I've been talking to a supplier to machine builders. Their customers put together casting and press cells, and they need a six-axis floor robot arm to move heavy parts in them. They'd take 1,500 a year. It has to carry 130 kg, gripper included, at 3.2 m from the base's turning axis to the wrist centre, with the load's centre up to 300 mm in front of the tool flange. The base should turn at least 150 degrees each way. I want at least 80 degrees/s on the three main axes and 100 on the wrist, and positions that repeat within 0.2 mm.

It goes onto floor plates that they already have: eight M24 on a 400 mm radius, at 37.5 and 52.5 degrees in each quadrant, with 45 mm guide sleeves at 37.5 and 217.5. Keep the base within 1,250 by 800 mm. The tool side is ISO 9409-1-160-11-M12, plus six M10 on a 125 mm circle for older grippers. The control cabinet exists, with 400 V servo drives and 24 V. The cells run at 5 to 45 °C, with oil mist, coolant splashes and iron dust. Aim for 1,460 kg as shipped. An ordinary fork truck must be able to lift it, with forks of 150 by 50 mm set up to 1 m apart.

Nothing may sink when the power goes. With the drives off, one person must be able to free each axis by hand, but a single stuck button mustn't release anything. A fitter should be able to change a main-axis motor without taking the arm down. A shorter-armed version will follow, so let most pieces carry over. We need to build it for about 25,000 dollars without the cabinet.

# The design

**What 130 kg does to each joint**

The load weighs 130 × 9.81 = 1,275 N. With the arm stretched out and the load 300 mm ahead of the flange, it acts 3.38 m from the shoulder: 4.3 kN m. I estimate that the arm's own weight adds 8.2 kN m, so the shoulder must hold about 12.5 kN m. At the elbow the load acts at 2.10 m and asks for 2.7 kN m. At the wrist it acts 0.5 m from the centre: 640 N m on axis 5, and as much on axis 4 when the wrist is bent.

**Where the length goes**

The shoulder stands 780 mm high and 320 mm in front of axis 1. The lower arm is 1,280 mm long. The wrist centre lies 1,592 mm along the forearm, whose line runs 200 mm above the elbow. Axis 2 stops at 85 degrees, so the reach is 320 + 1,280 × cos 5° + √(1,592² + 200²) = 3,200 mm.

The elbow drive could stand at the shoulder and work through a parallelogram. That takes an 87 kg motor and reducer off the elbow, but saves only 87 × 9.81 × 1.28 = 1.1 kN m, and adds a long link and its pivots. I put the drive at the elbow.

**A spring takes two fifths of the shoulder's load**

Without help, axis 2 would need 12.5 kN m / (267 × 0.84) = 56 N m from its motor. The 36 N m motor that suits axes 1 and 3 gives 8.07 kN m. A larger motor would need a larger drive, cable and brake, and would break up a batch of three alike, so I add a balancer.

A gas spring is compact, but from 5 to 45 °C its force changes by 40/278 = 14%. On 5 kN m that is 0.7 kN m, more than the reserve there is. Two nested steel coil springs don't drift. They pull on a 140 mm lever with 15 kN when the arm is upright and 37 kN at 85 degrees, where the lever's effective length is 139 mm: 5.1 kN m. The drive is left with about 7.4 kN m there, and with about 7.8 near 60 degrees, where the springs help less. Both are estimates still to be tested. The springs see about 660 MPa, so they are hot coiled, peened and preset. Their fatigue life between 260 and 660 MPa must still be worked out.

The rod pulls 328 mm to the side of the reducer's face. Hung on the reducer alone, the arm would load its bearings with 37 × 0.328 = 12 kN m. The lower arm is therefore a fork, with its right leg on a 60 mm spherical roller bearing.

**Main drives**

| Axis | Ratio | Rated, N m | Peak, N m |
|---|---|---|---|
| 1 | 181 | 5,080 | 12,700 |
| 2 | 267 | 8,070 | 20,200 |
| 3 | 171 | 4,920 | 12,300 |
| 4 | 73 | 1,040 | 2,640 |
| 5 | 179 | 1,060 | 2,730 |
| 6 | 100 | 560 | 1,440 |

Axes 1 to 3 use bought cycloidal reducers with their own main bearings. The one at axis 1 is hollow, because the cables rise through it, and its motor stands beside it on a 23:130 gear pair. Twelve M16 on a 112 mm radius hold the lower arm to reducer 2. At 130 kN each and a friction of 0.15 they carry 26 kN m, against a peak of 20.2. A torque wrench's scatter of 1.6 can cut that to 16, so tightening by angle or more screws must be settled before release.

Axis 3 has 2.2 kN m left after the load. That holds the estimated 184 kg of forearm and wrist if their centre lies within 1.24 m of the elbow.

**A wrist with cables through it**

A solid reducer on axis 4 would block the middle of the forearm, and a hollow one would be another dear bought unit. Two spur stages, with the motor off to one side, leave a 38 mm way for the cables. Axis 5 has its motor along the neck, a bought 50:1 right-angle gearbox and three gears of module 4. The pinion's tooth force at rated torque is 298 N m / 0.028 m / cos 25° = 11.7 kN. The gearbox shaft bears 6 kN, so an iron bridge carries a bearing on the pinion's outer end.

Each mesh is set to 0.06 mm of play. At axis 5 the idler is chosen by its tooth thickness, and its eccentric pin shares the play between the two meshes. Motor 4 slides 0.25 mm each way in its seat. Over two meshes that leaves 4.1 arcmin at axis 5. The flanks are ground by a gear specialist after hardening.

**Mostly iron, with aluminium around the wrist**

At 1,500 a year, sand casting gives hollow, curved shapes with modest patterns. Welded boxes would need many seams, stress relief and the same machining. Base, column, lower arm, arm housing, forearm, tilt housing and balancer are ductile iron. Aluminium has about 0.4 times its stiffness, so an aluminium lower arm would need thicker walls and dearer metal. The lower arm's walls go from 22 mm by the shoulder to 12 mm.

The extender, the wrist housing and its covers are aluminium A356. The extender is a separate 450 mm piece. The wrist has the same joint at its rear, so it also fits straight onto the forearm for the shorter robot, which then needs another seal for the wrist's cables.

Gears are 16MnCr5, hobbed and case-hardened. Highly loaded shafts are turned from 42CrMo4. Flat covers and brackets are laser-cut.

**Cables, dirt and brakes**

Each motor has a power and a resolver cable, both made for torsion. Axis 1 twists them 170 degrees over 510 mm, or 333 degrees a metre, of the 360 they are bought for. An 8 mm air hose ends at the elbow. Lip seals, O-rings and foam gaskets shut the joints and the connection box.

Every motor has a brake that closes without power. Seven buttons at the rear work on the cabinet's 24 V: one for each axis and one enable button that must be held with it. The two act through separate transistors in series.

The stop pin of axis 1 bends in a crash and is replaced. Axes 2 and 3 have polyurethane blocks, which are changed after a run at full speed.

**Building and servicing**

Base, reducer 1 and column go together first, then lower arm, balancer, elbow, forearm and a wrist built on the bench. Cables, covers and oil follow. The balancer is closed in a press. Two M16 jack screws through its lid hold the springs whenever the rod pin is drawn.

Motors 1 to 3 come out with their pinions after four M12 screws. Motors 2 and 3 take their brakes with them, and a prop can slip. For either, the lower arm is first stood upright, by a hoist with the brake freed if motor 2 is dead. A 29 mm pin of 42CrMo4, supplied with the robot but not in the model yet, then goes through the lower arm's neck into the column's ring, 234 mm from axis 2. With the arm upright the balancer pulls within 2 mm of the axis. Even the stretched arm's 12.5 kN m would put only 53 kN on the pin, or 81 MPa in shear. For motor 3 the forearm is also let down by its button onto its front stop block, 71.5 degrees below level, where its weight keeps it. With the full load that is about 2.6 kN m, or 11 kN on the block. Motor 5 needs the wrist taken off.

**Check against the brief**

- Reach 3.2 m: met, 3,200 mm.
- 130 kg, 300 mm out: to be tested. Axes 2 and 3 have little to spare; axis 2 needs about 7.8 of its 8.07 kN m, so the arm's weights must be worked out first.
- Speeds: 90 degrees/s or more on the main axes and 120 or more on the wrist. Axis 2 then needs 90 / 6 × 267 = 4,005 rpm, to be tested with the chosen motor once its torque curve at 400 V allows it.
- Base turn: met, 170 degrees each way.
- Repeat within 0.2 mm: to be tested where the load keeps the gears on one flank. Missed where it changes flanks, because the gears' play at axis 5 alone is 0.24 mm at the flange. There I want the control to bring axes 4 and 5 to their points slowly and always from the same side, so that the drag of their bearings settles the flank; this costs cycle time and has to be tested. Axis 1 has no load to settle its flank: 0.2 mm at 3.4 m allows 0.2 arcmin, so its reducer's play must be had from the maker; if it is more, axis 1 needs the one-sided approach too.
- Base size: met, 1,111 × 720 mm of 1,250 × 800. Floor pattern: met, eight M24 on a 400 mm radius, 45 mm bores at 37.5 and 217.5 degrees. Tool pattern: met, eleven M12 on a 160 mm circle, six M10 on 125.
- Mass 1,460 kg: missed. My estimate is 1,610 kg, of which the castings of column, lower arm and balancer take 260, 210 and 86. These three must lose 150 kg, over a quarter, through thinner cast walls; how thin has to be worked out for stiffness, and for strength in a full-speed run into the stops as well as at peak torque.
- Forks: size and spacing met. The pockets are 180 × 60 and 188 × 68 mm inside, 940 mm apart. How the folded robot balances on them is to be tested.
- Holding and hand release: provided, to be tested. The brakes' torque isn't specified yet; motor 2's must hold 7,800 / 267 = 29 N m.
- Motor change: met for axis 1. For axes 2 and 3 it is met once the shoulder's pin is added to the model, and for axis 3 with the forearm on its stop as well. Shorter arm: met, apart from that seal and the cable lengths.
- Temperature and dirt: to be tested.
- Existing cabinet: not shown to fit. The buyer must confirm drives of 23, 10 and 5 A and the one-sided approach.
- 25,000 dollars: not costed; quotes are needed before release. One motor type on three axes, another on two, and the sand castings serve it.

The cables are the weak spot. At the elbow the thickest want a radius of 109 mm and flex as on about 79, so that loop is a wearing part. This miss stays open: the loop must be widened, or cables found that are rated for 79 mm. The cable length inside the forearm must be confirmed on the first robot.

**Still too heavy**

The model below doesn't have the lighter walls. They hold up its release, because they alter the castings. So does the test of the one-sided approach: until that has shown 0.2 mm, the repeat is missed where the load changes flanks.

design.py (build123d, millimetres) builds the pieces and their assembly, and ends with product, the parts list, where each made piece names the folder of its shop programs. Its other words: bodies: what moves as one, the first standing still; joins: how the copies of a body hold; joints: a tree, each at 0 in the pose drawn; loops: pins that close a linkage; couples: gears, screws, belts and cables; springs: their two ends; order: each copy with the way it comes from, and how far; show: about six seconds of the product at work; stands: false if it is held, hung or bolted down; mounted: what a wall, door or bench holds; yearly: how many are made in a year; spec: the ratings, loads, sizes and flows of such a product; drives: what moves each axis; tools: tool points with their payload; unit: two parts of one bought reducer or screw; harnesses: wires and cables with their ends, holds and runs, cut to length. Part 1 of 5:

FILE: design.py
"""Six-axis floor robot, 130 kg at 3.2 m, folded for transport, with its fork pockets fitted."""
from collections import namedtuple
from functools import cache
from math import acos, asin, atan2, cos, degrees, hypot, pi, radians, sin, sqrt, tan

from build123d import *


X, Y, Z, ORIGIN = Vector(1, 0, 0), Vector(0, 1, 0), Vector(0, 0, 1), Vector(0, 0, 0)
PITCH = {3: 0.5, 4: 0.7, 5: 0.8, 6: 1, 8: 1.25, 10: 1.5, 12: 1.75, 16: 2, 20: 2.5, 24: 3}
STOCK = 3  # on the machined faces of castings
LEAD_IN = 0.8  # chamfer of bores, spigots and shaft ends
PRESS = 0.04  # interference of pressed pins and bushes
RING_LEAD_IN, RING_LEAD_ANGLE = 3, 30  # depth and half angle of the cone that leads an O-ring into a bore
OVERRUN = 1.5  # from the end of an axis's range to its buffer
PLAY, MILLED_PLAY = 0.06, 0.26  # off the diameter of a spigot: ground or bored, and milled
GLANDS = {2: (2.5, 1.55), 3: (4, 2.3)}  # an O-ring's cord: width and depth of its groove, for 23% squeeze
GASKET, GASKET_GAP = 2.5, 1.6  # foam, free and squeezed to the thickness of its stop washers
SHIM = 1  # chosen at assembly for the preload of a pair of taper roller bearings

# Machined features: "at" lies on the finished face, "out" points out of the metal.
Holes = namedtuple("Holes", "at out d depth thread sink ream pitch", defaults=(0, None, False, None))  # sink: counterbore (d, depth)
Land = namedtuple("Land", "at out r0 r1 high", defaults=(STOCK,))  # a faced ring
Bore = namedtuple("Bore", "at out d depth cored sealed", defaults=(False,))  # sealed: an O-ring slides in
Spigot = namedtuple("Spigot", "at out d high r1")  # stands on a shoulder that is faced out to r1
Rim = namedtuple("Rim", "at out circles wide")  # a joint face round an outline of circles
Groove = namedtuple("Groove", "at out path")  # for a cord of 2, along an outline or a circle (x, y, d)
Pocket = namedtuple("Pocket", "at out outline depth sealed", defaults=(False,))
Seat = namedtuple("Seat", "at out plan wide")  # of a gasket: a faced band inside an oblong
Recess = namedtuple("Recess", "at out d wide")  # a circlip's groove in a bore
Key = namedtuple("Key", "wide high long sunk shaft z")  # DIN 6885 A; it lies on +x, with its middle at z
Turned = namedtuple("Turned", "start outside inside edge root", defaults=((), LEAD_IN, 0))  # steps (d, to z) along z from start; root: radius at the shoulders
Teeth = namedtuple("Teeth", "module count shift z0 z1 angle", defaults=(20,))
Buffer = namedtuple("Buffer", "long wide high pitch")  # a block on two M8 screws
Flat = namedtuple("Flat", "thick outline holes")  # holes: (x, y, d) or an outline


def facing(at, out, x_dir=None):
    out = Vector(out)
    return Plane(Vector(at), x_dir or (X if abs(out.X) < 1e-6 else Y), out)


def polar(r, angle, centre=(0, 0)):
    return centre[0] + r * cos(radians(angle)), centre[1] + r * sin(radians(angle))


def ring(at, out, r, angles):
    """Points on a bolt circle, at the given angles or at so many even steps that straddle the axes."""
    if isinstance(angles, int):
        angles = [360 * (k + 0.5) / angles for k in range(angles)]
    return [facing(at, out).from_local_coords(polar(r, a)) for a in angles]


def corners(points):
    """An outline as (start, middle, end) of each corner, from points (x, y) or (x, y, radius)."""
    path = []
    for before, here, after in zip([points[-1], *points], points, [*points[1:], points[0]]):
        p = Vector(here[:2])
        if len(here) < 3:
            path.append((p, None, p))
            continue
        a, b = (Vector(before[:2]) - p).normalized(), (Vector(after[:2]) - p).normalized()
        half = acos(a.dot(b)) / 2
        path.append((p + a * (here[2] / tan(half)), p + (a + b).normalized() * (here[2] / sin(half) - here[2]), p + b * (here[2] / tan(half))))
    return path


def oblong(x0, x1, y0, y1, r):
    return corners([(x0, y0, r), (x1, y0, r), (x1, y1, r), (x0, y1, r)])


def belt(circles, inset=0):
    """The outline of a belt laid anticlockwise round circles (x, y, r)."""
    normals = [degrees(atan2(b[1] - a[1], b[0] - a[0]) - acos((a[2] - b[2]) / hypot(b[0] - a[0], b[1] - a[1]))) for a, b in zip(circles, [*circles[1:], circles[0]])]
    return [tuple(Vector(polar(c[2] - inset, on + (off - on) % 360 * share, c)) for share in (0, 0.5, 1)) for c, on, off in zip(circles, [normals[-1], *normals], normals)]


def sector(r0, r1, half, middle=0, centre=(0, 0)):
    """The outline of a part of a ring."""
    return [tuple(Vector(polar(r, middle + turn * a, centre)) for a in (-half, 0, half)) for r, turn in ((r1, 1), (r0, -1))]


def zero_seat(at, out):
    """Each axis has a reamed seat on both sides of its joint. A gauge with two pins drops into them only at the axis's zero."""
    return Holes([Vector(at)], Vector(out), 8, 12, ream=True)


def dowel_seat(at, out, d=8, tight=True):
    """One dowel or diamond pin clocks each flange of the arm: tight in one piece, a push fit in the other."""
    return Holes([Vector(at)], out, d if tight else d + 0.03, d + 4, ream=True)


def buffer_holes(b, at, out, along):
    return Holes([Vector(at) + along * (end * b.pitch / 2) for end in (-1, 1)], out, 8, 17, 14)


def ring_groove(at, out, bore):
    return Groove(at, out, (0, 0, bore + 2))


def keyseat(k):
    return Pocket(X * k.shaft / 2, X, belt([(0, k.z + end * (k.long - k.wide) / 2, k.wide / 2) for end in (-1, 1)]), k.sunk)


def keyway_top(k):
    return k.shaft / 2 + k.high - k.sunk + 0.3


def both_sides(half):
    return [*half, *[(x, -y, *r) for x, y, *r in reversed(half)]]


# ---- Axes. Angles count from the pose with the lower arm upright and the forearm level.
SHOULDER_X, SHOULDER_Z, LOWER_ARM, ELBOW_OFFSET, FOREARM, FLANGE_REACH = 320, 780, 1280, 200, 1592, 200
POSE = {1: 0, 2: -44, 3: 67.5, 4: 0, 5: 66.5, 6: 0}
RANGE = {1: (-170, 170), 2: (-65, 85), 3: (-180, 70), 4: (-300, 300), 5: (-120, 120), 6: (-360, 360)}
SHOULDER = (SHOULDER_X, SHOULDER_Z)


def on_axis_2(y):
    return Vector(SHOULDER_X, y, SHOULDER_Z)


def resolver_nets(axis):
    """Four twisted pairs and the screen's drain wire. The six motors' thermistors lie in series."""
    return [f"EXC{1 + (axis > 3)}", "GND", f"SIN{axis}+", f"SIN{axis}-", f"COS{axis}+", f"COS{axis}-", f"PTC{axis}", f"PTC{axis + 1}" if axis < 6 else "GND", "SCREEN"]


def on_axis_3(y):
    return Vector(0, y, -ELBOW_OFFSET)


# ---- Bought drive units
Motor = namedtuple("Motor", "side corner long pilot circle screw flange shaft nose bore shank grip kg")  # shank: of the pinion that is shrunk into the bore
LARGE_MOTOR = Motor(192, 240, 280, 180, 215, 12, 18, 50, 10, 32, 32.04, 40, 30)
MEDIUM_MOTOR = Motor(130, 164, 240, 110, 145, 8, 12, 30, 50, 18, 18.02, 30, 11)
SMALL_MOTOR = Motor(100, 132, 200, 80, 115, 8, 10, 25, 10, 16, 16.02, 25, 6)
MOTOR_PILOT_HIGH, MOTOR_O_RING = 3, 4  # the O-ring's bore is so much over the pilot
# r, long: the carrier; flange: (d, from, to) below the output face; rim, face: (bolt radius, count, screw); motor: depth of the motor's face
Reducer = namedtuple("Reducer", "r long case flange rim sunk face spigot hollow motor kg")
REDUCER_1 = Reducer(165, 135, 364, (436, 86, 128), (201, 24, 12), 22, (112, 12, 16), 170, 80.2, 218, 88)
REDUCER_2 = Reducer(180, 130, 410, (496, 72, 102), (232, 24, 12), 0, (112, 12, 16), 170, 0, 170, 102)
REDUCER_3 = Reducer(150, 120, 334, (410, 14, 44), (188, 16, 12), 14, (102, 12, 16), 144, 0, 160, 57)
REDUCER_6 = Reducer(66, 62, 150, (186, 3, 32), (84, 12, 8), 9, (38, 8, 10), 50, 0, 79, 9)
REDUCER_SPIGOT_HIGH, REDUCER_O_RING = 6, 5  # the O-ring's bore is so much under the case
CARRIER_DOWEL_R = {REDUCER_1: 140, REDUCER_2: 140, REDUCER_3: 128, REDUCER_6: 56}
DIAMOND_LAND, DIAMOND_ANGLE = 1, 30  # of a diamond pin's head: the width of its two lands, and the half angle of the flats beside them


class Bearing(namedtuple("Bearing", "d od wide cup shaft_fit seat_fit")):
    """cup: width of a taper roller bearing's outer ring; shaft_fit, seat_fit: the mean interference of each ring."""
    journal = property(lambda b: b.d + b.shaft_fit)
    seat = property(lambda b: b.od - b.seat_fit)


# The ring that turns against its load is tight (k5, M6; P6 in aluminium). The other, and one that a shim sets, is a light push (j5, K6).
SUPPORT_BEARING, PIVOT_BEARING, EYE_BEARING = Bearing(60, 110, 34, 0, 0.004, 0.015), Bearing(90, 140, 32, 24, 0.01, 0.01), Bearing(40, 80, 28, 0, 0.004, 0.012)
FRONT_BEARING, REAR_BEARING, LAYSHAFT_BEARING = Bearing(140, 190, 32, 25, 0.02, 0.015), Bearing(100, 140, 25, 20, 0.004, 0.015), Bearing(25, 52, 15, 0, 0.008, 0.002)
TILT_BEARING, IDLER_BEARING, CENTRE_BEARING = Bearing(90, 125, 23, 18, 0.004, 0.045), Bearing(40, 62, 30, 0, 0.002, 0.012), Bearing(100, 125, 13, 0, 0.008, 0.008)
PINION_BEARING = Bearing(25, 52, 15, 0, 0.012, 0.01)
TUBE_SEAL, FRONT_SEAL, REAR_SEAL, TILT_SEAL = (80, 100, 10), (170, 200, 12), (55, 72, 8), (90, 110, 7)
PIVOT_SEAL, ROD_WIPER = (110, 140, 7), (40, 50, 7)
CLAMP_WIDE, CLAMP_BAND, CLAMP_FOOT, CLAMP_STUD = 24, 4, 18, 10  # foot: from the mounting face to the bundle
GROMMET_LIP = 4
SHOULDER_BUFFER, ELBOW_BUFFER, BUFFER_FOOT = Buffer(80, 60, 50, 44), Buffer(76, 36, 40, 44), 8

# ---- Base
FOOT_PLAN = both_sides([(-640, -360), (268, -360, 130), (377, -251, 130)])
FOOT_ROOM = both_sides([(-622, -347, 20), (263, -347, 117), (364, -246, 117)])
BASE_WALL, FOOT_HIGH, BASE_FLOOR, BASE_TOP, BASE_DECK, BOX_TOP, BOX_HALF, PANEL_X = 12, 92, 20, 172, 140, 213, 360, -640
BASE_CONE = [(0, 80), (350, 80), (350, 90), (204, 128, 14), (196, BASE_TOP + STOCK), (0, BASE_TOP + STOCK)]
BASE_CONE_ROOM = [(0, 60), (330, 60), (330, 82), (180, 116, 14), (172, BASE_DECK - STOCK, 10), (0, BASE_DECK - STOCK)]
BOX_SIDE = [(-665, STOCK), (-430, STOCK), (-430, BOX_TOP, 14), (-741, BOX_TOP, 16)]
BOX_ROOM, BOX_HATCH, BOX_PORCH, PANEL_WINDOW = (-622, -444, -346, 346, 20), (-620, -472, -306, 306, 20), (-336, 336, -30, 192, 15), (-270, 270, 45, 160, 15)
HUMP = [(80, both_sides([(-445, -345), (-110, -335), (-20, -150)])), (150, both_sides([(-445, -335), (-205, -290), (-130, -130)])), (200, both_sides([(-445, -325), (-330, -250), (-235, -90)]))]
CABLE_WAY = (-190, 190, 50, 178, 30)  # from the connection box into the hump
LIFTING_LUG, LUG_HOLE = [(-440, 80), (-334, 80), (-334, 220, 42), (-440, 220, 42)], (-378, 176)
ANCHOR_R, ANCHOR_ANGLES, ANCHOR_SEAT = 400, (37.5, 52.5), 84
ANCHORS = [[polar(ANCHOR_R, 90 * k + a) for a in ANCHOR_ANGLES] for k in range(4)]
REAR_FEET = [(-610, -320), (-610, 320)]
ANCHOR_RUN_OUTS = [[(152, 324 * side, 20), (243, 311 * side, 33)] for side in (-1, 1)]  # the front pockets run back along the sides
STOP_PIN_AT, STOP_PIN_D, STOP_PIN_SUNK, STOP_BOSS_D, STOP_RIB_Z = Vector(-262, 0, 206), 50, 60, 84, 110
ZERO_BLOCK, ZERO_BLOCK_TOP = (235, 332, -25, 70, 8), 135
BASE_PADS = [Land(Vector(*p), -Z, 0, 40) for p in sum(ANCHORS, REAR_FEET)]
BASE_SEATS = [Land(Vector(*p, ANCHOR_SEAT), Z, 0, 27) for p in sum(ANCHORS, [])]
BASE_TOP_CUTS = [Land(Z * (BASE_TOP + STOCK), Z, 172, 200, 10), Land(Z * BASE_TOP, Z, 80, 200), Bore(Z * BASE_TOP, Z, REDUCER_1.spigot, 37, 164), Land(STOP_PIN_AT, Z, 18, 46), Bore(STOP_PIN_AT, Z, STOP_PIN_D, STOP_PIN_SUNK, STOP_PIN_D - 2 * STOCK)]
BASE_BACK = Land(Z * BASE_DECK, -Z, REDUCER_1.spigot / 2, 128)
ANCHOR_HOLES = Holes([f.at for f in BASE_SEATS], Z, 30, 95)  # for M24
HATCH_SPOTS = [(x, 160 * k) for x in (-634, -458) for k in range(-2, 3)]
PANEL_SPOTS = [(142.5 * k, z) for k in range(-2, 3) for z in (32, 174)]
HATCH_HOLES = Holes([Vector(x, y, BOX_TOP) for x, y in HATCH_SPOTS], Z, 6, 15, 12)
PANEL_HOLES = Holes([Vector(PANEL_X, y, z) for y, z in PANEL_SPOTS], -X, 6, 14, 11)
BELLY_Z, BELLY_R = 9, 178
BELLY_HOLES = Holes(ring(Z * BELLY_Z, Z, BELLY_R, 6), -Z, 6, 16, 13)
SMB_SIZE, SMB_AT, SMB_SPOTS = (110, 150), Vector(-545, -205, BASE_FLOOR + 12), [(x, y) for x in (-49, 49) for y in (-69, 69)]
BRAKE_BOARD_SIZE, BRAKE_BOARD_AT, BRAKE_BOARD_SPOTS = (150, 56), (185, 105), [(x, y) for x in (-68, -10, 68) for y in (-22, 22)]
RESOLVER_PLUGS, LINK_PLUG, BATTERY_PLUG = {k + 1: (32 * (k % 3 - 1), 34 + 22 * (k // 3)) for k in range(6)}, (-28, -58), (24, -58)
LINK_NETS, BRAKE_NETS = ["+24V", "GND", "TX+", "TX-", "RX+", "RX-"], ["+24VB", "0VB", "LIFT", *[f"BRAKE{n}" for n in POSE], "SENSE"]
BRAKE_OHMS = {1: 24, 2: 24, 3: 24, 4: 32, 5: 48, 6: 48}
BUTTON_SPOTS = [(20 * k - 60, 0) for k in range(7)]  # one for each axis, and one that must be held with it
PANEL_BUTTONS, PANEL_POSTS = [[Vector(BRAKE_BOARD_AT) + (-x, y) for x, y in spots] for spots in (BUTTON_SPOTS, BRAKE_BOARD_SPOTS)]  # the board faces the connector plate
BATTERY_AT, BATTERY_SPOTS = Vector(-545, -100, BASE_FLOOR), [(-42, 0), (42, 0)]
POWER_SOCKET_AT, SIGNAL_SOCKET_AT, AIR_SOCKET_AT = (20, 85), (-150, 130), (-80, 70)  # on the connector plate
POWER_SOCKET_SPOTS, SIGNAL_SOCKET_SPOTS = [(x, y) for x in (-65, 65) for y in (-16, 16)], [(x, y) for x in (-14, 14) for y in (-14, 14)]  # housing size 24B, and M23
BASE_CLAMP_AT, EARTH_AT, TRUNK_D = Vector(-325, 0, BASE_FLOOR), Vector(-500, 150, BASE_FLOOR), 40
BULKHEAD_AT, BULKHEAD_HOLE = Vector(-368, 0, BASE_FLOOR + CLAMP_FOOT + TRUNK_D / 2), 70  # the wall that keeps the connection box dry
GUIDE_BORES = [Bore(Vector(*p), -Z, 45, 16, 0) for p in (ANCHORS[0][0], ANCHORS[2][0])]  # H7, for the guide sleeves of the floor plate
LEVELLING_HOLES = Holes(ring(Z * (ANCHOR_SEAT + 2), Z, ANCHOR_R - 14, 4), Z, 12, 26, 20)
ZERO_BOSSES, ZERO_1_R = [Vector(256, -45, 120), Vector(252, 140, 113)], 260
HATCH_RIM, HATCH_RECESS = (-660, -435, -348, 348, 16), (-649, -443, -336, 336, 10)
HATCH_SEAT, PANEL_SEAT = Seat(Z * BOX_TOP, Z, HATCH_RECESS, 40), Seat(X * PANEL_X, -X, (-306, 306, 14, 190, 10), 44)
PANEL_PAD = (-301, 301, 19, 187, 9)  # the stock on the connector plate's seat
HATCH_DRAINS = [(HATCH_RECESS[1] - 2, -420, y - 8, y + 8, 1) for y in (-80, 80, 240)]  # notches through the front rim, their floors under the seat
# The oil of axis 1 runs out through the reducer's fixed carrier and the base's deck, to a plug on the left
DRAIN_R, DRAIN_D, DRAIN_Z = 148, 10, 153
DRAIN_PLUG, DRAIN_WAY = Holes([Vector(0, 206, DRAIN_Z)], Y, 16, 68, 14, pitch=1.5), Holes([Vector(0, DRAIN_R, BASE_TOP)], Z, DRAIN_D, BASE_TOP - DRAIN_Z)
DRAIN_GROOVE = ring_groove(DRAIN_WAY.at[0], Z, 16)
SMB_HOLES = Holes([Vector(SMB_AT.X + x, SMB_AT.Y + y, BASE_FLOOR) for x, y in SMB_SPOTS], Z, 4, 12, 9)
BATTERY_HOLES = Holes([BATTERY_AT + p for p in BATTERY_SPOTS], Z, 4, 12, 9)
BASE_DOWEL = dowel_seat((CARRIER_DOWEL_R[REDUCER_1], 0, BASE_TOP), Z)
BASE_HOLES = [Holes(ring(Z * BASE_TOP, Z, *REDUCER_1.face[:2]), Z, 17.5, 40), ANCHOR_HOLES, HATCH_HOLES, PANEL_HOLES, BELLY_HOLES, SMB_HOLES, BATTERY_HOLES,
              Holes([BASE_CLAMP_AT], Z, 8, 23, 20), Holes([EARTH_AT], Z, 6, 13, 11), Holes([Vector(300, y, ZERO_BLOCK_TOP) for y in (0, 42)], Z, 12, 20, 15),
              *[Holes([Vector(LUG_HOLE[0], side * BOX_HALF, LUG_HOLE[1])], Y * side, 30, 23) for side in (-1, 1)], Holes([Vector(-35, -BOX_HALF, 62)], -Y, 20, 3), Holes([Vector(-623, -BOX_HALF, 73)], -Y, 10, 3),
              LEVELLING_HOLES, Holes(ZERO_BOSSES, Z, 8, 12, 9), zero_seat((ZERO_1_R, 0, ZERO_BLOCK_TOP), Z), BASE_DOWEL, DRAIN_WAY, DRAIN_PLUG]

# ---- Column
COLUMN_FOOT, COLUMN_CEILING, TUBE_SEAL_Z, COLUMN_DECK, DRUM_R = BASE_TOP + REDUCER_1.flange[2], 350, 365, 380, 225
CHEEK_OUT, CHEEK_IN, CHEEK_END, RING_IN, RING_OUT, RING_R = -440, -385, -200, 130, 200, 262
RIGHT_CHEEK = [(CHEEK_END - STOCK, 535), (-165, 480, 30), (240, 480, 60), (412, 615, 60), (412, 905, 88), (60, 772, 900), (CHEEK_END - STOCK, 764)]
CHEEK_HAUNCH = [(-431, 490), (-352, 436), (-312, 440), (-384, 505, 40), (-388, 560), (-431, 560)]  # ties the cheek to the bowl
GUSSET_HEAD, GUSSET_FEET, GUSSET_HALF = [(-373, 575, 120), (-388, 700), (-400, 700), (-400, 482)], [(-122, -214, 374), (-22, -205, 358), (78, -205, 358)], 16
HAUNCH_SIDE = [(-180, 505), (-145, 432), (150, 432), (232, 492), (200, 565), (-180, 565)]
CHEEK_SWELL = [(CHEEK_END - STOCK, -462), (-169, -462, 8), (-167, -432), (-108, -432, 20), (-108, -376, 8), (CHEEK_END - STOCK, -376)]  # takes the pivot bush
CHEEK_BLEND = [(-190, -461), (-168, -461, 40), (-112, -432), (-190, -432)]
LEFT_CHEEK = [(20, 400), (250, 400, 60), (500, 600), (410, 1047, 20), (215, 1047, 30), (62, 800, 100)]
CHEEK_SCOOP = [(CHEEK_OUT - 1, [(135, 668), (225, 635), (345, 645), (394, 700), (394, 850), (255, 835)]), (CHEEK_OUT + 16, [(200, 700), (245, 685), (340, 690), (382, 725), (382, 840), (265, 820)])]
CHEEK_POCKETS, CHEEK_WALL = [(x + 20, x + 80, 540, 715, 25) for x, _, _ in GUSSET_FEET[:2]], 28
BOWL = [(325, [(218, -90), (90, -218), (-90, -218), (-218, -90), (-218, 90), (-90, 218), (90, 218), (218, 90)]),
        (400, [(285, -150), (170, -300), (-130, -300), (-222, -130), (-222, 90), (-90, 218), (170, 215), (300, 110)]),
        (490, [(360, -290), (270, -408), (-160, -408), (-224, -300), (-224, 90), (-90, 205), (290, 190), (385, 110)]),
        (600, [(432, -330), (385, -424), (-160, -424), (-224, -320), (-224, 90), (-90, 195), (390, 185), (462, 110)])]
BOWL_ROOM = [(COLUMN_DECK, [(225, -110), (120, -235), (-110, -235), (-200, -110), (-200, 70), (-80, 190), (130, 150), (235, 80)]),
             (430, [(275, -170), (175, -300), (-125, -300), (-202, -160), (-202, 70), (-80, 188), (190, 150), (295, 90)]),
             (520, [(350, -290), (280, -398), (-145, -398), (-204, -290), (-204, 70), (-80, 180), (310, 150), (378, 90)]),
             (610, [(412, -325), (375, -402), (-145, -402), (-204, -310), (-204, 70), (-80, 172), (385, 150), (440, 90)])]
BOWL_TRIM = [(-300, 482), (130, 482, 150), (380, 588, 60), (520, 588), (520, 700), (-300, 700)]
GEAR_1, PINION_1_TEETH = Teeth(2, 130, 0, -168, -144), Teeth(2, 23, 0, 48, 76)
MOTOR_1_ANGLE = 145
MOTOR_1_AT = Vector(*polar(GEAR_1.module * (GEAR_1.count + PINION_1_TEETH.count) / 2, MOTOR_1_ANGLE), BASE_TOP + REDUCER_1.motor)
STOP_LUG, STOP_LUG_ROOT, STOP_ROOT_HALF = [(220, COLUMN_FOOT), (280, COLUMN_FOOT, 6), (283, 335), (220, 335)], [(212, 328), (285, 328, 4), (296, 410), (212, 410)], 30  # the root passes over the pin
STOP_LUG_HALF = -STOP_PIN_AT.X * sin(radians(180 - RANGE[1][1] - OVERRUN)) - STOP_PIN_D / 2
NECK_HALF, NECK_FROM, NECK_TO, SHOULDER_STOP_R, ZERO_2_ANGLE = 50, 45, 125, 230, 35  # the neck joins the lower arm to its hub, and has a buffer on each flank
SHOULDER_STOPS = [(90 - end + side * (OVERRUN + NECK_HALF), side) for end, side in zip(RANGE[2], (1, -1))]  # where a flank comes to rest, and the side that the stop block is on
BOWL_DRAINS = [Vector(-200, y, COLUMN_DECK + 7) for y in (-55, -95)]
COLUMN_POST, COLUMN_CLAMP_Z = (52, 86, -12, 24, 8), 700  # it holds the harness high above the cable tube
PIVOT, BALANCER_Y, LEVER, PIVOT_FOOT_HALF = (-286, 665), -200, 140, 106
EAR = polar(LEVER, -90 - POSE[2] - degrees(asin((SHOULDER_Z - PIVOT[1]) / LEVER)))  # the rod pin's place on the lower arm
SERVICE_HOLE, SERVICE_D = (SHOULDER_X + EAR[1], SHOULDER_Z + EAR[0]), 76  # bored in line with the rod pin of the upright arm
SERVICE_BORE = Bore(Vector(SERVICE_HOLE[0], CHEEK_OUT - 2, SERVICE_HOLE[1]), -Y, SERVICE_D, 59, SERVICE_D - 2 * STOCK)
PIVOT_BOLT_SPOTS = [(y, z) for y in (-445, -415) for z in (-92, 92)]
POCKET_Z, POCKET_WIDE, POCKET_HIGH, POCKET_PLATE = 498, 200, 80, 15
RIGHT_POCKET_TUBE, LEFT_POCKET_TUBE = (10, 15), (6, 12)  # wall and corner; the short tube carries its half of the robot on a third of the length
RIGHT_POCKET_LONG, LEFT_POCKET_LONG, LEFT_PAD_Y = 332, 950, 270
RIGHT_POCKET_TOP_SPOTS = [(-126, 604), (116, 604)]
RIGHT_POCKET_LOW_SPOTS, LEFT_POCKET_SPOTS = [(-70, 434), (70, 434)], [(x, 425) for x in (45, 95, 195, 245)]
RIGHT_POCKET_SPOTS = RIGHT_POCKET_TOP_SPOTS + RIGHT_POCKET_LOW_SPOTS
COLUMN_CLAMP_HOLES = [Holes([at], out, 8, 16, 12) for at, out in (
    (Vector(CLAMP_FOOT + TRUNK_D / 2, 6, COLUMN_CLAMP_Z), -X), (Vector(30, 156, 830), -X), (Vector(33, 156, 690), -X), (Vector(69, 34, 460), Y), (Vector(335, -20, 535), (Z - X).normalized()))]
COLUMN_FOOT_CUTS = [Land(Z * COLUMN_FOOT, -Z, 175, 229), Bore(Z * COLUMN_FOOT, -Z, REDUCER_1.case, 45, 358, True), Bore(Z * COLUMN_CEILING, -Z, CENTRE_BEARING.seat, CENTRE_BEARING.wide, 88),
                    Bore(Z * (TUBE_SEAL_Z - 2), -Z, 116, 2, 88), Bore(Z * TUBE_SEAL_Z, -Z, TUBE_SEAL[1], TUBE_SEAL[2], 88)]
COLUMN_TOP_CUTS = [Land(MOTOR_1_AT, Z, 84, 127), Bore(MOTOR_1_AT, Z, LARGE_MOTOR.pilot, 6, 174)]
COLUMN_LEFT_CUTS = [Land(on_axis_2(RING_OUT), Y, 198, 252), Bore(on_axis_2(RING_OUT), Y, REDUCER_2.case, 71, 404), *[Land(Vector(x, LEFT_PAD_Y, z), Y, 0, 38) for x, z in LEFT_POCKET_SPOTS]]
COLUMN_RIGHT_CUTS = [Land(on_axis_2(CHEEK_OUT), -Y, 25, 60), Bore(on_axis_2(CHEEK_OUT), -Y, 65, 57, 59), SERVICE_BORE]
COLUMN_REAR_CUTS = [Land(Vector(CHEEK_END, -419, PIVOT[1] + z), -X, 0, 68) for z in (-80, 0, 80)]
COLUMN_CASE_HOLES = Holes(ring(on_axis_2(RING_OUT), Y, *REDUCER_2.rim[:2]), Y, 12, 72, 32)
PIVOT_BOLT_HOLES = Holes([Vector(CHEEK_END, y, PIVOT[1] + z) for y, z in PIVOT_BOLT_SPOTS], -X, 16, 28, 24.5)
ZERO_2_WAY = Z.rotate(Axis.Y, ZERO_2_ANGLE)
# With the arm upright a loose pin of 29 passes through the lower arm's neck into the column's ring, between two screws of the reducer's case. It holds axis 2 while motor 2 or 3 is out
SHOULDER_LOCK_D, SHOULDER_LOCK_R, SHOULDER_LOCK_ANGLE = 30, 234, -30
COLUMN_LOCK_HOLE = Holes([on_axis_2(RING_IN) + Z.rotate(Axis.Y, SHOULDER_LOCK_ANGLE) * SHOULDER_LOCK_R], -Y, SHOULDER_LOCK_D, 40)
COLUMN_ZERO_SEATS = [zero_seat((ZERO_1_R, 0, STOP_LUG[0][1]), -Z), zero_seat(on_axis_2(RING_IN + 25) + ZERO_2_WAY * RING_R, ZERO_2_WAY)]
COLUMN_PLUGS = Holes([Vector(x, -120, COLUMN_DECK) for x in (-70, 70)], Z, 16, 38, 34, pitch=1.5)  # to fill and to vent
COLUMN_HOLES = [COLUMN_CASE_HOLES, Holes(ring(Z * COLUMN_FOOT, Z, *REDUCER_1.rim[:2]), -Z, 12, 34, 28), PIVOT_BOLT_HOLES, *COLUMN_ZERO_SEATS, COLUMN_PLUGS, COLUMN_LOCK_HOLE,
                Holes(ring(MOTOR_1_AT, Z, LARGE_MOTOR.circle / 2, [MOTOR_1_ANGLE + 45 + 90 * k for k in range(4)]), Z, 12, 23, 20),
                Holes([Vector(x, CHEEK_OUT, z) for x, z in RIGHT_POCKET_SPOTS], -Y, 16, 40, 34), Holes([Vector(x, LEFT_PAD_Y, z) for x, z in LEFT_POCKET_SPOTS], Y, 16, 40, 34),
                Holes([Vector(x, CHEEK_OUT, 730) for x in (-65, 5)], -Y, 10, 20, 15), Holes([Vector(x, RING_IN, z) for x, z in ((346, 1028), (382, 1020))], -Y, 8, 17, 14), *COLUMN_CLAMP_HOLES]

# ---- Balancer: x runs along the rod from the pivot
ROD_PIN_X = SHOULDER_X - sqrt(LEVER ** 2 - (SHOULDER_Z - PIVOT[1]) ** 2)
EYE_X, EYE_SHANK, EYE_R, EYE_WIDE, ROD_D, ROD_LONG = ROD_PIN_X - PIVOT[0], 84, 54, 40, 40, 490
CAN_R, CAN_MOUTH, CAN_NOSE, SPRING_SEAT = 170, -125, 376, 338
CAN_BORE, CAN_RIBS, CAN_RIB_END = 264, 8, 62  # the piston runs on bored ribs
PIVOT_FLANGE_D, PIVOT_FLANGE_HIGH, PIVOT_BOLT_R, PIVOT_PAD_D, PIVOT_PAD_Y = 162, 20, 68, 196, 95
PISTON_X = EYE_X - EYE_SHANK - ROD_LONG
# Two nested springs of opposite hands: 15 kN with the arm upright, 37 kN and 5.1 kN m at the front end of its range
# They see 660 MPa at most, and are hot coiled from 51CrV4, shot peened and preset
Spring = namedtuple("Spring", "wire od coils free")
OUTER_SPRING, INNER_SPRING = Spring(30, 256, 6.5, 530), Spring(20, 176, 10.5, 555)
CAN_SECTION = [(CAN_BORE / 2 - STOCK, CAN_MOUTH - STOCK), (CAN_R + 4, CAN_MOUTH - STOCK), (CAN_R + 4, -104, 3), (CAN_R, -100), (CAN_R, 358, 28), (44, 372, 4), (42, CAN_NOSE + STOCK), (22, CAN_NOSE + STOCK),
               (22, 320), (62, 320, 4), (65, SPRING_SEAT), (161, SPRING_SEAT, 14), (161, 140), (158, 110), (158, -60, 20), (CAN_BORE / 2 - STOCK, -88, 10)]
CAN_RIB = [(-100, CAN_BORE / 2 - STOCK + 0.5), (CAN_RIB_END - 4, CAN_BORE / 2 - STOCK + 0.5), (CAN_RIB_END + 26, 162), (-100, 162)]
CAN_LUG = [(40, 160), (125, 160), (100, 200, 16), (65, 200, 16)]
CAN_MOUTH_CUTS = [Land(X * CAN_MOUTH, -X, 124, 178), Bore(X * CAN_MOUTH, -X, 280, 7, CAN_BORE - 2 * STOCK)]
CAN_GUIDE = Bore(X * CAN_MOUTH, -X, CAN_BORE, PIVOT_PAD_D / 2 + 2 - CAN_MOUTH, CAN_BORE - 2 * STOCK)
CAN_NOSE_CUTS = [Land(X * CAN_NOSE, X, 18, 47), Bore(X * CAN_NOSE, X, 50, 60, 44)]
CAN_SIDE_CUTS = [Land(-Y * CAN_R, -Y, 74, 96), Bore(-Y * CAN_R, -Y, PIVOT_FLANGE_D, PIVOT_FLANGE_HIGH, 90)]
CAN_PIVOT_HOLES = Holes(ring(Y * (PIVOT_FLANGE_HIGH - CAN_R), Y, PIVOT_BOLT_R, 12), -Y, 12, 46, 42)
LID_BOLT_R, LID_SEAT, LID_CROWN = 155, -143, -162
CAN_LID_HOLES, CAN_LUG_HOLE = Holes(ring(X * CAN_MOUTH, X, LID_BOLT_R, 8), -X, 12, 31, 26), Holes([Vector(82, -12, 184)], -Y, 16, 26)
LID_HUB, LID_PLUG_D = 24, 42
LID_SECTION = [(18, LID_CROWN + LID_HUB), (50, LID_CROWN + LID_HUB, 8), (62, -147, 12), (114, -147, 16), (131, -130), (132, -117), (143, -117), (144, CAN_MOUTH + STOCK), (177, CAN_MOUTH + STOCK), (176, -152, 8), (130, LID_CROWN, 40), (18, LID_CROWN)]
LID_INNER_CUTS = [Land(X * (CAN_MOUTH + 5), X, 126, 148), Spigot(X * CAN_MOUTH, X, 280 - MILLED_PLAY, 5, 181),
                  Bore(X * (CAN_MOUTH + 5), X, CAN_BORE + 6, 9, CAN_BORE - 4)]  # with the arm upright the piston dips into this bore, 3.5 clear a side and 6.8 off its floor
LID_PLUG_BORE = Bore(X * LID_CROWN, -X, LID_PLUG_D, LID_HUB + 2, 36)
LID_JACK_HOLES = Holes(ring(X * LID_CROWN, X, 35, 2), -X, 16, LID_HUB + 10, LID_HUB + 6)  # for the two screws that hold the springs in service; the plug covers them
LID_HOLES = Holes(ring(X * LID_CROWN, X, LID_BOLT_R, 8), -X, 13.5, 44, sink=(22, LID_SEAT - LID_CROWN))
BUSH_IN, BUSH_OUT, BUSH_FOOT, BUSH_SEAT, BUSH_R = -174, -270, CHEEK_END - PIVOT[0], 52, 87
BUSH_SIDE = both_sides([(-BUSH_R, -BUSH_R, BUSH_R - 4), (22, -BUSH_R, 10), (40, -PIVOT_FOOT_HALF, 8), (BUSH_FOOT + STOCK, -PIVOT_FOOT_HALF)])
BUSH_INNER_CUTS = [Land(Y * BUSH_IN, Y, 56, 144), Bore(Y * BUSH_IN, Y, PIVOT_BEARING.seat, 39, 126)]
BUSH_OUTER_CUTS = [Bore(Y * BUSH_OUT, -Y, PIVOT_BEARING.seat, 39, 126)]
BUSH_FOOT_CUTS = [Land(Vector(BUSH_FOOT, (BUSH_IN + BUSH_OUT) / 2, 0), X, 0, 120)]
BUSH_HOLES = Holes([Vector(-50, y - BALANCER_Y, z) for y, z in PIVOT_BOLT_SPOTS], -X, 17.5, 144, sink=(26, BUSH_SEAT + 50))
BUSH_GREASE_HOLE = Holes([Vector(-BUSH_R, -222, 0)], -X, 6, 28, 8)  # into the room between the bearings

# ---- Lower arm: x runs from axis 2 to axis 3, y forward, z along the axes to the left
# x; outer face (z, rear y, front y); front ridge (y, z); inner face (z, front y, rear y); rear ridge (y, z)
ARM_ROWS = [(-110, -296, -200, 130, 165, -137, 110, 110, -200, -215, -130),
            (0, -296, -195, 140, 175, -137, 114, 120, -195, -208, -130),
            (110, -296, -125, 152, 186, -137, 117, 132, -128, -140, -130),
            (200, -298, -52, 160, 192, -137, 105, 142, -55, -68, -135),
            (300, -304, -16, 158, 190, -145, 55, 148, -14, -32, -145),
            (450, -318, -58, 132, 166, -170, -58, 138, -46, -72, -180),
            (600, -340, -102, 108, 146, -200, -146, 122, -92, -116, -225),
            (750, -372, -128, 100, 138, -220, -184, 118, -120, -142, -280),
            (900, -400, -132, 98, 142, -228, -197, 122, -136, -156, -335),
            (1050, -414, -108, 100, 154, -230, -199, 134, -148, -166, -335),
            (1180, -418, -76, 122, 168, -232, -200, 148, -154, -171, -318),
            (1320, -418, -70, 130, 170, -232, -200, 150, -154, -171, -305),
            (1470, -418, -70, 130, 170, -232, -200, 150, -154, -171, -305)]
ARM_WALLS, ARM_EDGE, ARM_WINDOW = (22, 21, 16, 12, 12, 12, 12, 12, 12), 17, 135  # walls: from the fork to the elbow
CABLE_WINDOW = [(-200, -260), (10, -260), (10, -147, 12), (ARM_WINDOW, -94), (ARM_WINDOW, 260), (-200, 260)]  # leaves the rear wall, which ties hub, ear and leg together
EYE_SLOT = [(-200, -260), (150, -260), (40, -66, 70), (-200, -66)]
FORK_ROOM = [(-200, -42), (ARM_WINDOW, -42), (ARM_WINDOW, 260), (-200, 260)]
EAR_RIB = [(100, -200), (320, -200), (320, -24), (150, 20, 60), (100, 20)]  # the ear runs on inside the arm
HUB_FACE, HUB_BACK, ELBOW_FACE, ELBOW_BACK, ELBOW_R, ELBOW_OPENING_R = 128, 86, -198, -228, 178, 135
HUB_SECTION = [(82, HUB_BACK - STOCK), (170, HUB_BACK - STOCK, 6), (174, 102, 6), (200, 102, 6), (200, HUB_FACE + STOCK), (82, HUB_FACE + STOCK)]
LEG_TRIM = [(ARM_WINDOW, 260), (ARM_WINDOW, 156), (-82, 62, 80), (-82, -215, 46), (ARM_WINDOW, -122), (ARM_WINDOW, -260), (-200, -260), (-200, 260)]
LEG_IN, EAR_FROM, EAR_TO, LEG_BOSS, PIN_BOSS = -242, -175, -138, -378, -302
SUPPORT_FLOOR = LEG_BOSS + 1 + SUPPORT_BEARING.wide
ELBOW_SLANT = [(1120, -440), (1290, -322, 400), (1480, -232), (1480, -440)]
ARM_RIBS, ARM_RIB_Y = [(900, -390), (910, -411), (1120, -428), (1120, -405)], (42, -52)
ARM_BOSSES = [(725, 68, -384), (725, -92, -384), (1040, 68, -428), (1040, -84, -428)]
ELBOW_STOP_R, ELBOW_STOP_Y, ELBOW_LUG_R, ELBOW_LUG_HALF, ELBOW_LUG_ANGLE = 246, -179, 278, 18, 90 + sum(RANGE[3]) / 2  # one lug on the arm housing meets a buffer at each end of the range
ELBOW_STOP_ANGLE = (RANGE[3][1] - RANGE[3][0]) / 2 + OVERRUN + ELBOW_LUG_HALF
ELBOW_STOP_THICK, ELBOW_STOP_SPAN = 60, (-208, -161)  # the block behind each buffer; it ends within the arm's wall
NECK_BUFFER_HOLES = [buffer_holes(SHOULDER_BUFFER, (*polar(SHOULDER_STOP_R, side * NECK_HALF), (NECK_FROM + NECK_TO) / 2), Vector(polar(1, side * (NECK_HALF + 90))), Z) for side in (-1, 1)]
ELBOW_BUFFER_HOLES = [buffer_holes(ELBOW_BUFFER, Vector(LOWER_ARM, 0, ELBOW_STOP_Y) + along * ELBOW_STOP_R - out * ELBOW_BUFFER.high, out, along)
                      for side in (-1, 1) for along, out in [[Vector(polar(1, side * a)) for a in (ELBOW_STOP_ANGLE, ELBOW_STOP_ANGLE - 90)]]]
HUB_DOWEL, ELBOW_DOWEL = dowel_seat((0, CARRIER_DOWEL_R[REDUCER_2], HUB_FACE), Z), dowel_seat((LOWER_ARM, CARRIER_DOWEL_R[REDUCER_3], ELBOW_FACE), Z)
ARM_ZERO_SEATS = [zero_seat((*polar(RING_R, ZERO_2_ANGLE), NECK_TO - 15), polar(1, ZERO_2_ANGLE)), zero_seat((LOWER_ARM, -158, -218), -Y)]
ARM_CLAMP_AT, ARM_CLAMP_GRIP = Vector(345, 80, -35), 70
RIB_SCREW_X, RIB_SCREW_Z, RIB_SCREW_GRIP = 1072, -424, 35
RIB_SCREWS = [Vector(RIB_SCREW_X, y, RIB_SCREW_Z) for y in ARM_RIB_Y]
RIB_SPARE_HOLES = Holes([Vector(RIB_SCREW_X - 21, y, RIB_SCREW_Z + 3) for y in ARM_RIB_Y], -Z, 8, 24, 20)  # for the brackets of a customer's hoses
ARM_INNER_CUTS = [Land(Z * HUB_FACE, Z, 80, 203), Bore(Z * HUB_FACE, Z, REDUCER_2.spigot, 47, 164), Land(Vector(LOWER_ARM, 0, ELBOW_FACE), Z, 66, 166), Bore(Vector(LOWER_ARM, 0, ELBOW_FACE), Z, REDUCER_3.spigot, 35, 138)]
ARM_BACKS = [Land(Z * HUB_BACK, -Z, REDUCER_2.spigot / 2, 128), Land(Vector(LOWER_ARM, 0, ELBOW_BACK), -Z, REDUCER_3.spigot / 2, 118)]
ARM_OUTER_CUTS = [Land(Z * LEG_BOSS, -Z, 45, 76), Bore(Z * LEG_BOSS, -Z, SUPPORT_BEARING.seat, SUPPORT_FLOOR - LEG_BOSS, 98), Land(Vector(*EAR, PIN_BOSS), -Z, 0, 46)]
PIN_D, PIN_TAIL, PIN_PLAY, PIN_BOLT_R = 48, 36, 0.03, 30.5
PIN_HOLES = [Holes([Vector(*EAR, PIN_BOSS)], -Z, PIN_D, 70), Holes([Vector(*EAR, EAR_FROM)], -Z, PIN_D, 45)]
GUIDE_SPOTS, GUIDE_Z = [polar(140, a) for a in (70, 160, 250)], HUB_BACK - STOCK - 20
PIN_SCREW_HOLES = Holes(ring(Vector(*EAR, PIN_BOSS), Z, PIN_BOLT_R, 4), -Z, 6, 18, 14)
GUIDE_HOLES = Holes([Vector(*p, HUB_BACK - STOCK) for p in GUIDE_SPOTS], -Z, 6, 16, 12)
ARM_HOLES = [Holes(ring(Z * HUB_FACE, Z, *REDUCER_2.face[:2]), Z, 17.5, 47), Holes(ring(Vector(LOWER_ARM, 0, ELBOW_FACE), Z, *REDUCER_3.face[:2]), Z, 17.5, 36),
             PIN_SCREW_HOLES, GUIDE_HOLES, Holes([Vector(p) for p in ARM_BOSSES], -Z, 10, 18, 13), Holes([ARM_CLAMP_AT + Z * ARM_CLAMP_GRIP], Z, 9, ARM_CLAMP_GRIP + 5),
             Holes(RIB_SCREWS, -Z, 9, 40), RIB_SPARE_HOLES, *NECK_BUFFER_HOLES, *ELBOW_BUFFER_HOLES, HUB_DOWEL, ELBOW_DOWEL, *ARM_ZERO_SEATS,
             Holes([Vector(*polar(SHOULDER_LOCK_R, SHOULDER_LOCK_ANGLE), NECK_FROM)], -Z, SHOULDER_LOCK_D, NECK_TO - NECK_FROM + 2)]

# ---- Arm housing and forearm: x runs along axis 4 from above axis 3
NOSE_X, CASE_FRONT, CASE_FLOOR, CASE_JOINT, COVER_BOSS, COVER_BACK, MOTOR_4_X = 215, -170, -186, -225, -247, -272, -160
DRUM_FACE, MOTOR_3_Y = ELBOW_FACE + REDUCER_3.flange[2], ELBOW_FACE + REDUCER_3.motor
WHEEL_4_TEETH, LAYSHAFT_TEETH = Teeth(3, 86, -0.1, 0, 33, 25), Teeth(3, 12, 0.1, 0, 39, 25)
LAY_WHEEL_TEETH, PINION_4_TEETH = Teeth(1.5, 143, -0.4, 0, 18), Teeth(1.5, 14, 0.4, 64, 85)
LAYSHAFT_ANGLE, MOTOR_4_ANGLE, MOTOR_4_SHIFT = -34, 40, 0.25  # shift: each way, to set the backlash
LAYSHAFT_AT = polar(WHEEL_4_TEETH.module * (WHEEL_4_TEETH.count + LAYSHAFT_TEETH.count) / 2, LAYSHAFT_ANGLE)
MOTOR_4_AT = polar(LAY_WHEEL_TEETH.module * (LAY_WHEEL_TEETH.count + PINION_4_TEETH.count) / 2, MOTOR_4_ANGLE, LAYSHAFT_AT)
GEAR_CASE, GEAR_CASE_RIM = [(22, 0, 179), (*LAYSHAFT_AT, 134), (*MOTOR_4_AT, 104)], 22

BARREL = [(0, CASE_FLOOR), (132, CASE_FLOOR), (132, -168), (120, -150, 20), (120, 135, 10), (112, 148, 10), (112, NOSE_X + STOCK), (0, NOSE_X + STOCK)]
BARREL_ROOM = [(0, -200), (64, -200), (64, -156), (84, -156, 4), (86, -168, 5), (104, -168, 10), (104, 125, 12), (88, 155), (88, 230), (0, 230)]
DRUM = [(0, DRUM_FACE - STOCK), (206, DRUM_FACE - STOCK), (206, -116, 10), (184, -106, 10), (182, -54, 24), (132, -52, 10), (124, MOTOR_3_Y + STOCK), (0, MOTOR_3_Y + STOCK)]
DRUM_ROOM = [(0, -200), (164, -200), (164, -70), (87, -70), (87, -30), (0, -30)]
BARREL_BELLY, DRUM_HORN = -94, [(-60, -360), (-25, -445, 15), (30, -455, 10), (45, -500, 10), (85, -495, 12), (100, -345)]
DRUM_SEAT_WALL = [(0, -170), (179, -170), (179, -58, 14), (0, -58)]
BRACKET_X, BRACKET_Z, BRACKET_CLAMPS = 178, 122, (-160, -80, 90)
BARREL_RIB, BARREL_PAD, SIDE_PAD_WAY, SIDE_PAD_R = (-172, 80, 22, 40, 6), (-78, 38, -52, 52, 8), (Z - Y).normalized(), 124
SIDE_PAD_HOLES = Holes([X * x + SIDE_PAD_WAY * SIDE_PAD_R for x in (141, 168)], SIDE_PAD_WAY, 8, 16, 13)
LOAD_PADS, LOAD_PAD_Z = [(x, y) for x in (-95, 55) for y in (-45, 45)], 134
HOUSING_RIGHT_CUTS = [Land(on_axis_3(DRUM_FACE), -Y, 160, 208), Bore(on_axis_3(DRUM_FACE), -Y, REDUCER_3.case, 83, 328, True), Bore(on_axis_3(DRUM_ROOM[2][1]), -Y, LARGE_MOTOR.pilot, 36, 174)]
HOUSING_LEFT_CUTS = [Land(on_axis_3(MOTOR_3_Y), Y, 82, 102), *[Land(p, Y, 0, 48) for p in ring(on_axis_3(MOTOR_3_Y), Y, 78, 4)]]
HOUSING_FRONT_CUTS = [Land(X * NOSE_X, X, 84, 116), Bore(X * NOSE_X, X, FRONT_SEAL[1], FRONT_SEAL[2], 176), Bore(X * (NOSE_X - FRONT_SEAL[2]), X, FRONT_BEARING.seat, 33, 176)]
HOUSING_REAR_CUTS = [Rim(X * CASE_JOINT, -X, GEAR_CASE, GEAR_CASE_RIM), Bore(X * CASE_FLOOR, -X, REAR_BEARING.seat, 21 + SHIM, 128),
                     Bore(Vector(CASE_FLOOR, *LAYSHAFT_AT), -X, LAYSHAFT_BEARING.seat, LAYSHAFT_BEARING.wide, 0), Bore(Vector(CASE_FLOOR + LAYSHAFT_BEARING.wide, *LAYSHAFT_AT), -X, 42, 1.5, 0),
                     Bore(Vector(CASE_FLOOR, *MOTOR_4_AT), -X, MEDIUM_MOTOR.pilot + 2 * MOTOR_4_SHIFT, 31, 104)]
HOUSING_BACK = Land(Vector(MOTOR_4_X, *MOTOR_4_AT), X, MEDIUM_MOTOR.pilot / 2, 85, 7.5)
# The cover's screws stand on the middle of the rim, outside its cord: nine on the arcs, one on the straight underside.
GEAR_RIM_MIDDLE = belt(GEAR_CASE, GEAR_CASE_RIM / 2)
GEAR_COVER_SPOTS = [*[polar(GEAR_CASE[k][2] - GEAR_CASE_RIM / 2, a, GEAR_CASE[k]) for k, angles in enumerate(((66, 105, 145, 185, 225), (290,), (330, 15, 62))) for a in angles],
                    tuple(GEAR_RIM_MIDDLE[0][2] * 0.75 + GEAR_RIM_MIDDLE[1][0] * 0.25)[:2]]
GEAR_COVER_DOWELS = [Vector(CASE_JOINT, *polar(GEAR_CASE[k][2] - GEAR_CASE_RIM / 2, a, GEAR_CASE[k])) for k, a in ((0, 165), (2, 352))]
HOUSING_DOWEL_HOLES, GEAR_COVER_DOWEL_HOLES = Holes(GEAR_COVER_DOWELS, -X, 8, 12, ream=True), Holes(GEAR_COVER_DOWELS, X, 8.03, 12, ream=True)
HOUSING_CASE_HOLES = Holes(ring(on_axis_3(DRUM_FACE), Y, *REDUCER_3.rim[:2]), -Y, 12, 32, 27)
HOUSING_MOTOR_3_HOLES = Holes(ring(on_axis_3(MOTOR_3_Y), Y, LARGE_MOTOR.circle / 2, 4), Y, 12, 23, 20)
HOUSING_MOTOR_4_HOLES = Holes(ring(Vector(MOTOR_4_X, *MOTOR_4_AT), X, MEDIUM_MOTOR.circle / 2, [MOTOR_4_ANGLE + 45 + 90 * k for k in range(4)]), X, 8, 18, 15)
HOUSING_COVER_HOLES = Holes([Vector(CASE_JOINT, *p) for p in GEAR_COVER_SPOTS], -X, 8, 22, 18)
HOUSING_PLUGS = Holes([on_axis_3(-48) + way * 140 for way in (X, -Z)], Y, 16, 29, 26, pitch=1.5)
BRACKET_HOLES = Holes([Vector(BRACKET_X, y, BRACKET_Z) for y in (-38, 38)], Z, 8, 17, 14)
HOUSING_JIG_HOLES = [BRACKET_HOLES, Holes([Vector(*p, LOAD_PAD_Z) for p in LOAD_PADS], Z, 12, 24, 18), HOUSING_PLUGS, SIDE_PAD_HOLES,
                     zero_seat(on_axis_3(-138) - X * DRUM[1][0], -X), zero_seat((160, BARREL[-2][0], 0), Y)]
GEAR_PLATE, GEAR_PLATE_SPOTS = [(15, 105, 55), (215, 15, 72)], [(-15, 105), (40, 138), (245, 55), (225, -35)]
REAR_CLAMP_AT = Vector(COVER_BACK, 150, -140)
GEAR_COVER_GROOVE = Groove(X * CASE_JOINT, X, belt(GEAR_CASE, 18.5))
LAYSHAFT_FLOAT = 0.3  # behind the bearing in the cover, so that closing the cover can't clamp the rollers' ends
LAYSHAFT_COVER_SEAT = Bore(Vector(COVER_BOSS, *LAYSHAFT_AT), X, LAYSHAFT_BEARING.seat, LAYSHAFT_BEARING.wide + LAYSHAFT_FLOAT, 0)
GEAR_COVER_CUTS = [Rim(X * CASE_JOINT, X, GEAR_CASE, GEAR_CASE_RIM), GEAR_COVER_GROOVE, Bore(X * COVER_BOSS, X, REAR_SEAL[1], REAR_SEAL[2], 60),
                   LAYSHAFT_COVER_SEAT, Bore(LAYSHAFT_COVER_SEAT.at - X * LAYSHAFT_COVER_SEAT.depth, X, 42, 1.5, 0)]
GEAR_COVER_HOLES = Holes([Vector(COVER_BACK, *p) for p in GEAR_COVER_SPOTS], -X, 9, 54, sink=(14, 27))
GEAR_COVER_PLUGS = Holes([Vector(COVER_BACK, *p) for p in ((-80, 50), (20, -130))], -X, 16, 18, 15, pitch=1.5)
GEAR_PLATE_HOLES = Holes([Vector(COVER_BACK, *p) for p in GEAR_PLATE_SPOTS], -X, 6, 16, 13)
REAR_CLAMP_HOLE = Holes([REAR_CLAMP_AT], -X, 8, 17, 14)
STUB_END, STUB_SHOULDER, COLLAR_X, TUBE_FLANGE, TUBE_END, EXTENDER_FLANGE, EXTENDER_END = 95, 202, 218, 612, 650, 1075, 1100
TUBE_FLANGE_R, TUBE_BOLT_R, TUBE_PILOT, TUBE_FLATS, SPINDLE_BOLT_R, WHEEL_4_BOLT_R = 111, 99, 160, 164, 59, 39
# Dowels on the two bolt circles carry the torque of axis 4 from its wheel through the spindle to the forearm
SPINDLE_DOWELS, WHEEL_4_DOWEL_ANGLES = 2, range(15, 360, 120)
WHEEL_4_BOLT_ANGLES = [a for a in range(15, 360, 30) if a not in WHEEL_4_DOWEL_ANGLES]
TUBE_BOLT_ANGLES = [90 * k + a for k in range(4) for a in (29, 45, 61)]
FOREARM_ROWS = [(232, 202, 40), (300, 194, 16), (450, 178, 12), (TUBE_FLANGE + 5, TUBE_FLATS, 12)]  # x, across flats, corner
FOREARM_ROOM = [(0, 80), (45, 80), (45, 205, 10), (84, 250, 20), (71, 600), (71, 670), (0, 670)]
FOREARM_STUB = [(0, STUB_END - STOCK), (73, STUB_END - STOCK), (73, STUB_SHOULDER - STOCK), (88, STUB_SHOULDER - STOCK), (88, COLLAR_X - STOCK), (106, COLLAR_X - STOCK), (106, 236, 3), (0, 236)]
FOREARM_SLOT, FOREARM_CLAMP_AT, FOREARM_CLAMP_GRIP = [(362, 6, 28), (432, 6, 28)], Vector(504, -90, 0), 52
FOREARM_REAR_CUTS = [Land(X * STUB_END, -X, 42, 78), Spigot(X * 168, -X, 136, 73, 74), Spigot(X * STUB_SHOULDER, -X, FRONT_BEARING.journal, 34, 89), Spigot(X * COLLAR_X, -X, FRONT_SEAL[0], 16, 108), Bore(X * STUB_END, -X, 96, 7, 90)]
FOREARM_GROOVE = ring_groove(X * STUB_END, -X, 100)
FOREARM_STUB_HOLES = Holes(ring(X * STUB_END, X, SPINDLE_BOLT_R, 16), -X, 8, 27, 23)
FOREARM_DOWEL_HOLES = Holes(ring(X * STUB_END, X, SPINDLE_BOLT_R, SPINDLE_DOWELS), -X, 8, 12, ream=True)
FOREARM_CLAMP_HOLE = Holes([FOREARM_CLAMP_AT], -Y, 9, FOREARM_CLAMP_GRIP + 6)
FOREARM_ZERO_SEAT = zero_seat((226, FOREARM_STUB[-2][0], 0), Y)
COLLAR_R = 116
EXTENDER_WALL, EXTENDER_HOLE = (895, 905), 56  # the bulkhead that seals the wrist
EXTENDER_ROOM = [(0, 640), (70, 640), (70, EXTENDER_WALL[0], 8), *[(EXTENDER_HOLE / 2, x) for x in EXTENDER_WALL], (70, EXTENDER_WALL[1], 8), (70, 1050, 20), (64, 1075), (64, 1120), (0, 1120)]
EXTENDER_REAR_CUTS = [Land(X * TUBE_END, -X, 66, 120), Bore(X * TUBE_END, -X, TUBE_PILOT, 8, 140)]
EXTENDER_REAR_HOLES = Holes(ring(X * TUBE_END, X, TUBE_BOLT_R, TUBE_BOLT_ANGLES), -X, 12, 36, 31)


def flange_cuts(end):
    return [Land(X * (end + 6), X, 60, 88), Spigot(X * end, X, TUBE_PILOT - MILLED_PLAY, 6, 116)]


def flange_back(back, r0=89):
    return Land(X * back, -X, r0, 116)


def flange_dowel(x, out):
    return dowel_seat((x, 0, TUBE_BOLT_R), out, tight=out == X)


def flange_holes(back, end):
    return Holes(ring(X * end, X, TUBE_BOLT_R, TUBE_BOLT_ANGLES), X, 13.5, end - back + 5)


FLANGE_WASHER = (24, 0, 3, 13)  # hardened, under each head that bears on aluminium
EXTENDER_BACK = flange_back(EXTENDER_FLANGE, 86.6)

# ---- Wrist: x runs along axis 4 from the wrist centre
WRIST_REAR, FORK_HALF, WRIST_FLOOR, WRIST_JOINT, WRIST_CROWN, CABLE_CROWN = EXTENDER_END - FOREARM, 98, 126, 140, 187, 182
WHEEL_5_TEETH, IDLER_TEETH, PINION_5_TEETH = Teeth(4, 50, 0.1, 130, 161, 25), Teeth(4, 28, -0.1, 130, 161, 25), Teeth(4, 14, 0.1, 129, 160, 25)
IDLER_X = -WHEEL_5_TEETH.module * (WHEEL_5_TEETH.count + IDLER_TEETH.count) / 2
HYPOID_X, HYPOID_HALF = IDLER_X - IDLER_TEETH.module * (IDLER_TEETH.count + PINION_5_TEETH.count) / 2, 50
GEAR_SIDE, CABLE_SIDE, WRIST_RIM = [(0, 0, 126), (-207, 0, 117)], [(0, 0, 100), (-365, 0, 68)], 18
WRIST_NECK = [(0, WRIST_REAR - STOCK), (114, WRIST_REAR - STOCK), (114, -420, 200), (108, -330, 200), (112, -130), (0, -130)]
WRIST_NECK_ROOM = [(0, -510), (77, -510), (77, -455, 10), (97, -435, 15), (97, -205, 10), (55, -185), (0, -185)]
FORK_GAP = both_sides([(-217, -150), (-146, -50, 40)])[::-1] + [(200, -150), (200, 150)]
NECK_BOSS_X, WRIST_WINDOW_X, CHANNEL_FLOOR, WRIST_CLAMP_AT = -335, -365, WRIST_FLOOR - 10, Vector(-95, WRIST_FLOOR, -58)
GEAR_SIDE_SPOTS = [*[polar(119, a) for a in (-80, -27, 27, 80)], *[(x, side * z) for x, z in ((-80, 115), (-195, 110)) for side in (-1, 1)], *[polar(110, a, GEAR_SIDE[1]) for a in (152, 208)]]
CABLE_SIDE_SPOTS = [*[polar(93, a) for a in (-75, 0, 75)], *[(-180, 77.5 * side) for side in (-1, 1)], *[polar(61, a, CABLE_SIDE[1]) for a in (100, 180, 260)]]
HYPOID_COLLAR, HYPOID_COLLAR_HIGH, IDLER_PIN_SUNK = 58, 16, 56
HYPOID_SPOTS, HYPOID_DOWELS = [(x, z) for x in (-14, 14) for z in (-70, 70)], [(0, -73), (0, 73)]
WRIST_REAR_GROOVE, WRIST_ZERO_SEAT = ring_groove(X * WRIST_REAR, -X, 170), zero_seat((0, 112, CABLE_SIDE[0][2] - 1), Z)
WRIST_REAR_CUTS = [Land(X * WRIST_REAR, -X, 72, 118), Bore(X * WRIST_REAR, -X, TUBE_PILOT, 8, 154), WRIST_REAR_GROOVE, flange_dowel(WRIST_REAR, -X)]
WRIST_REAR_HOLES = Holes(ring(X * WRIST_REAR, X, TUBE_BOLT_R, TUBE_BOLT_ANGLES), -X, 12, 35, 30)
PRY_WAY = (-Y).rotate(Axis.X, -39)
PRY_HOLE = Holes([X * (WRIST_REAR + 6) + PRY_WAY * WRIST_NECK[1][0]], PRY_WAY, 6, 4)  # for a lever, to ease the wrist off its spigot
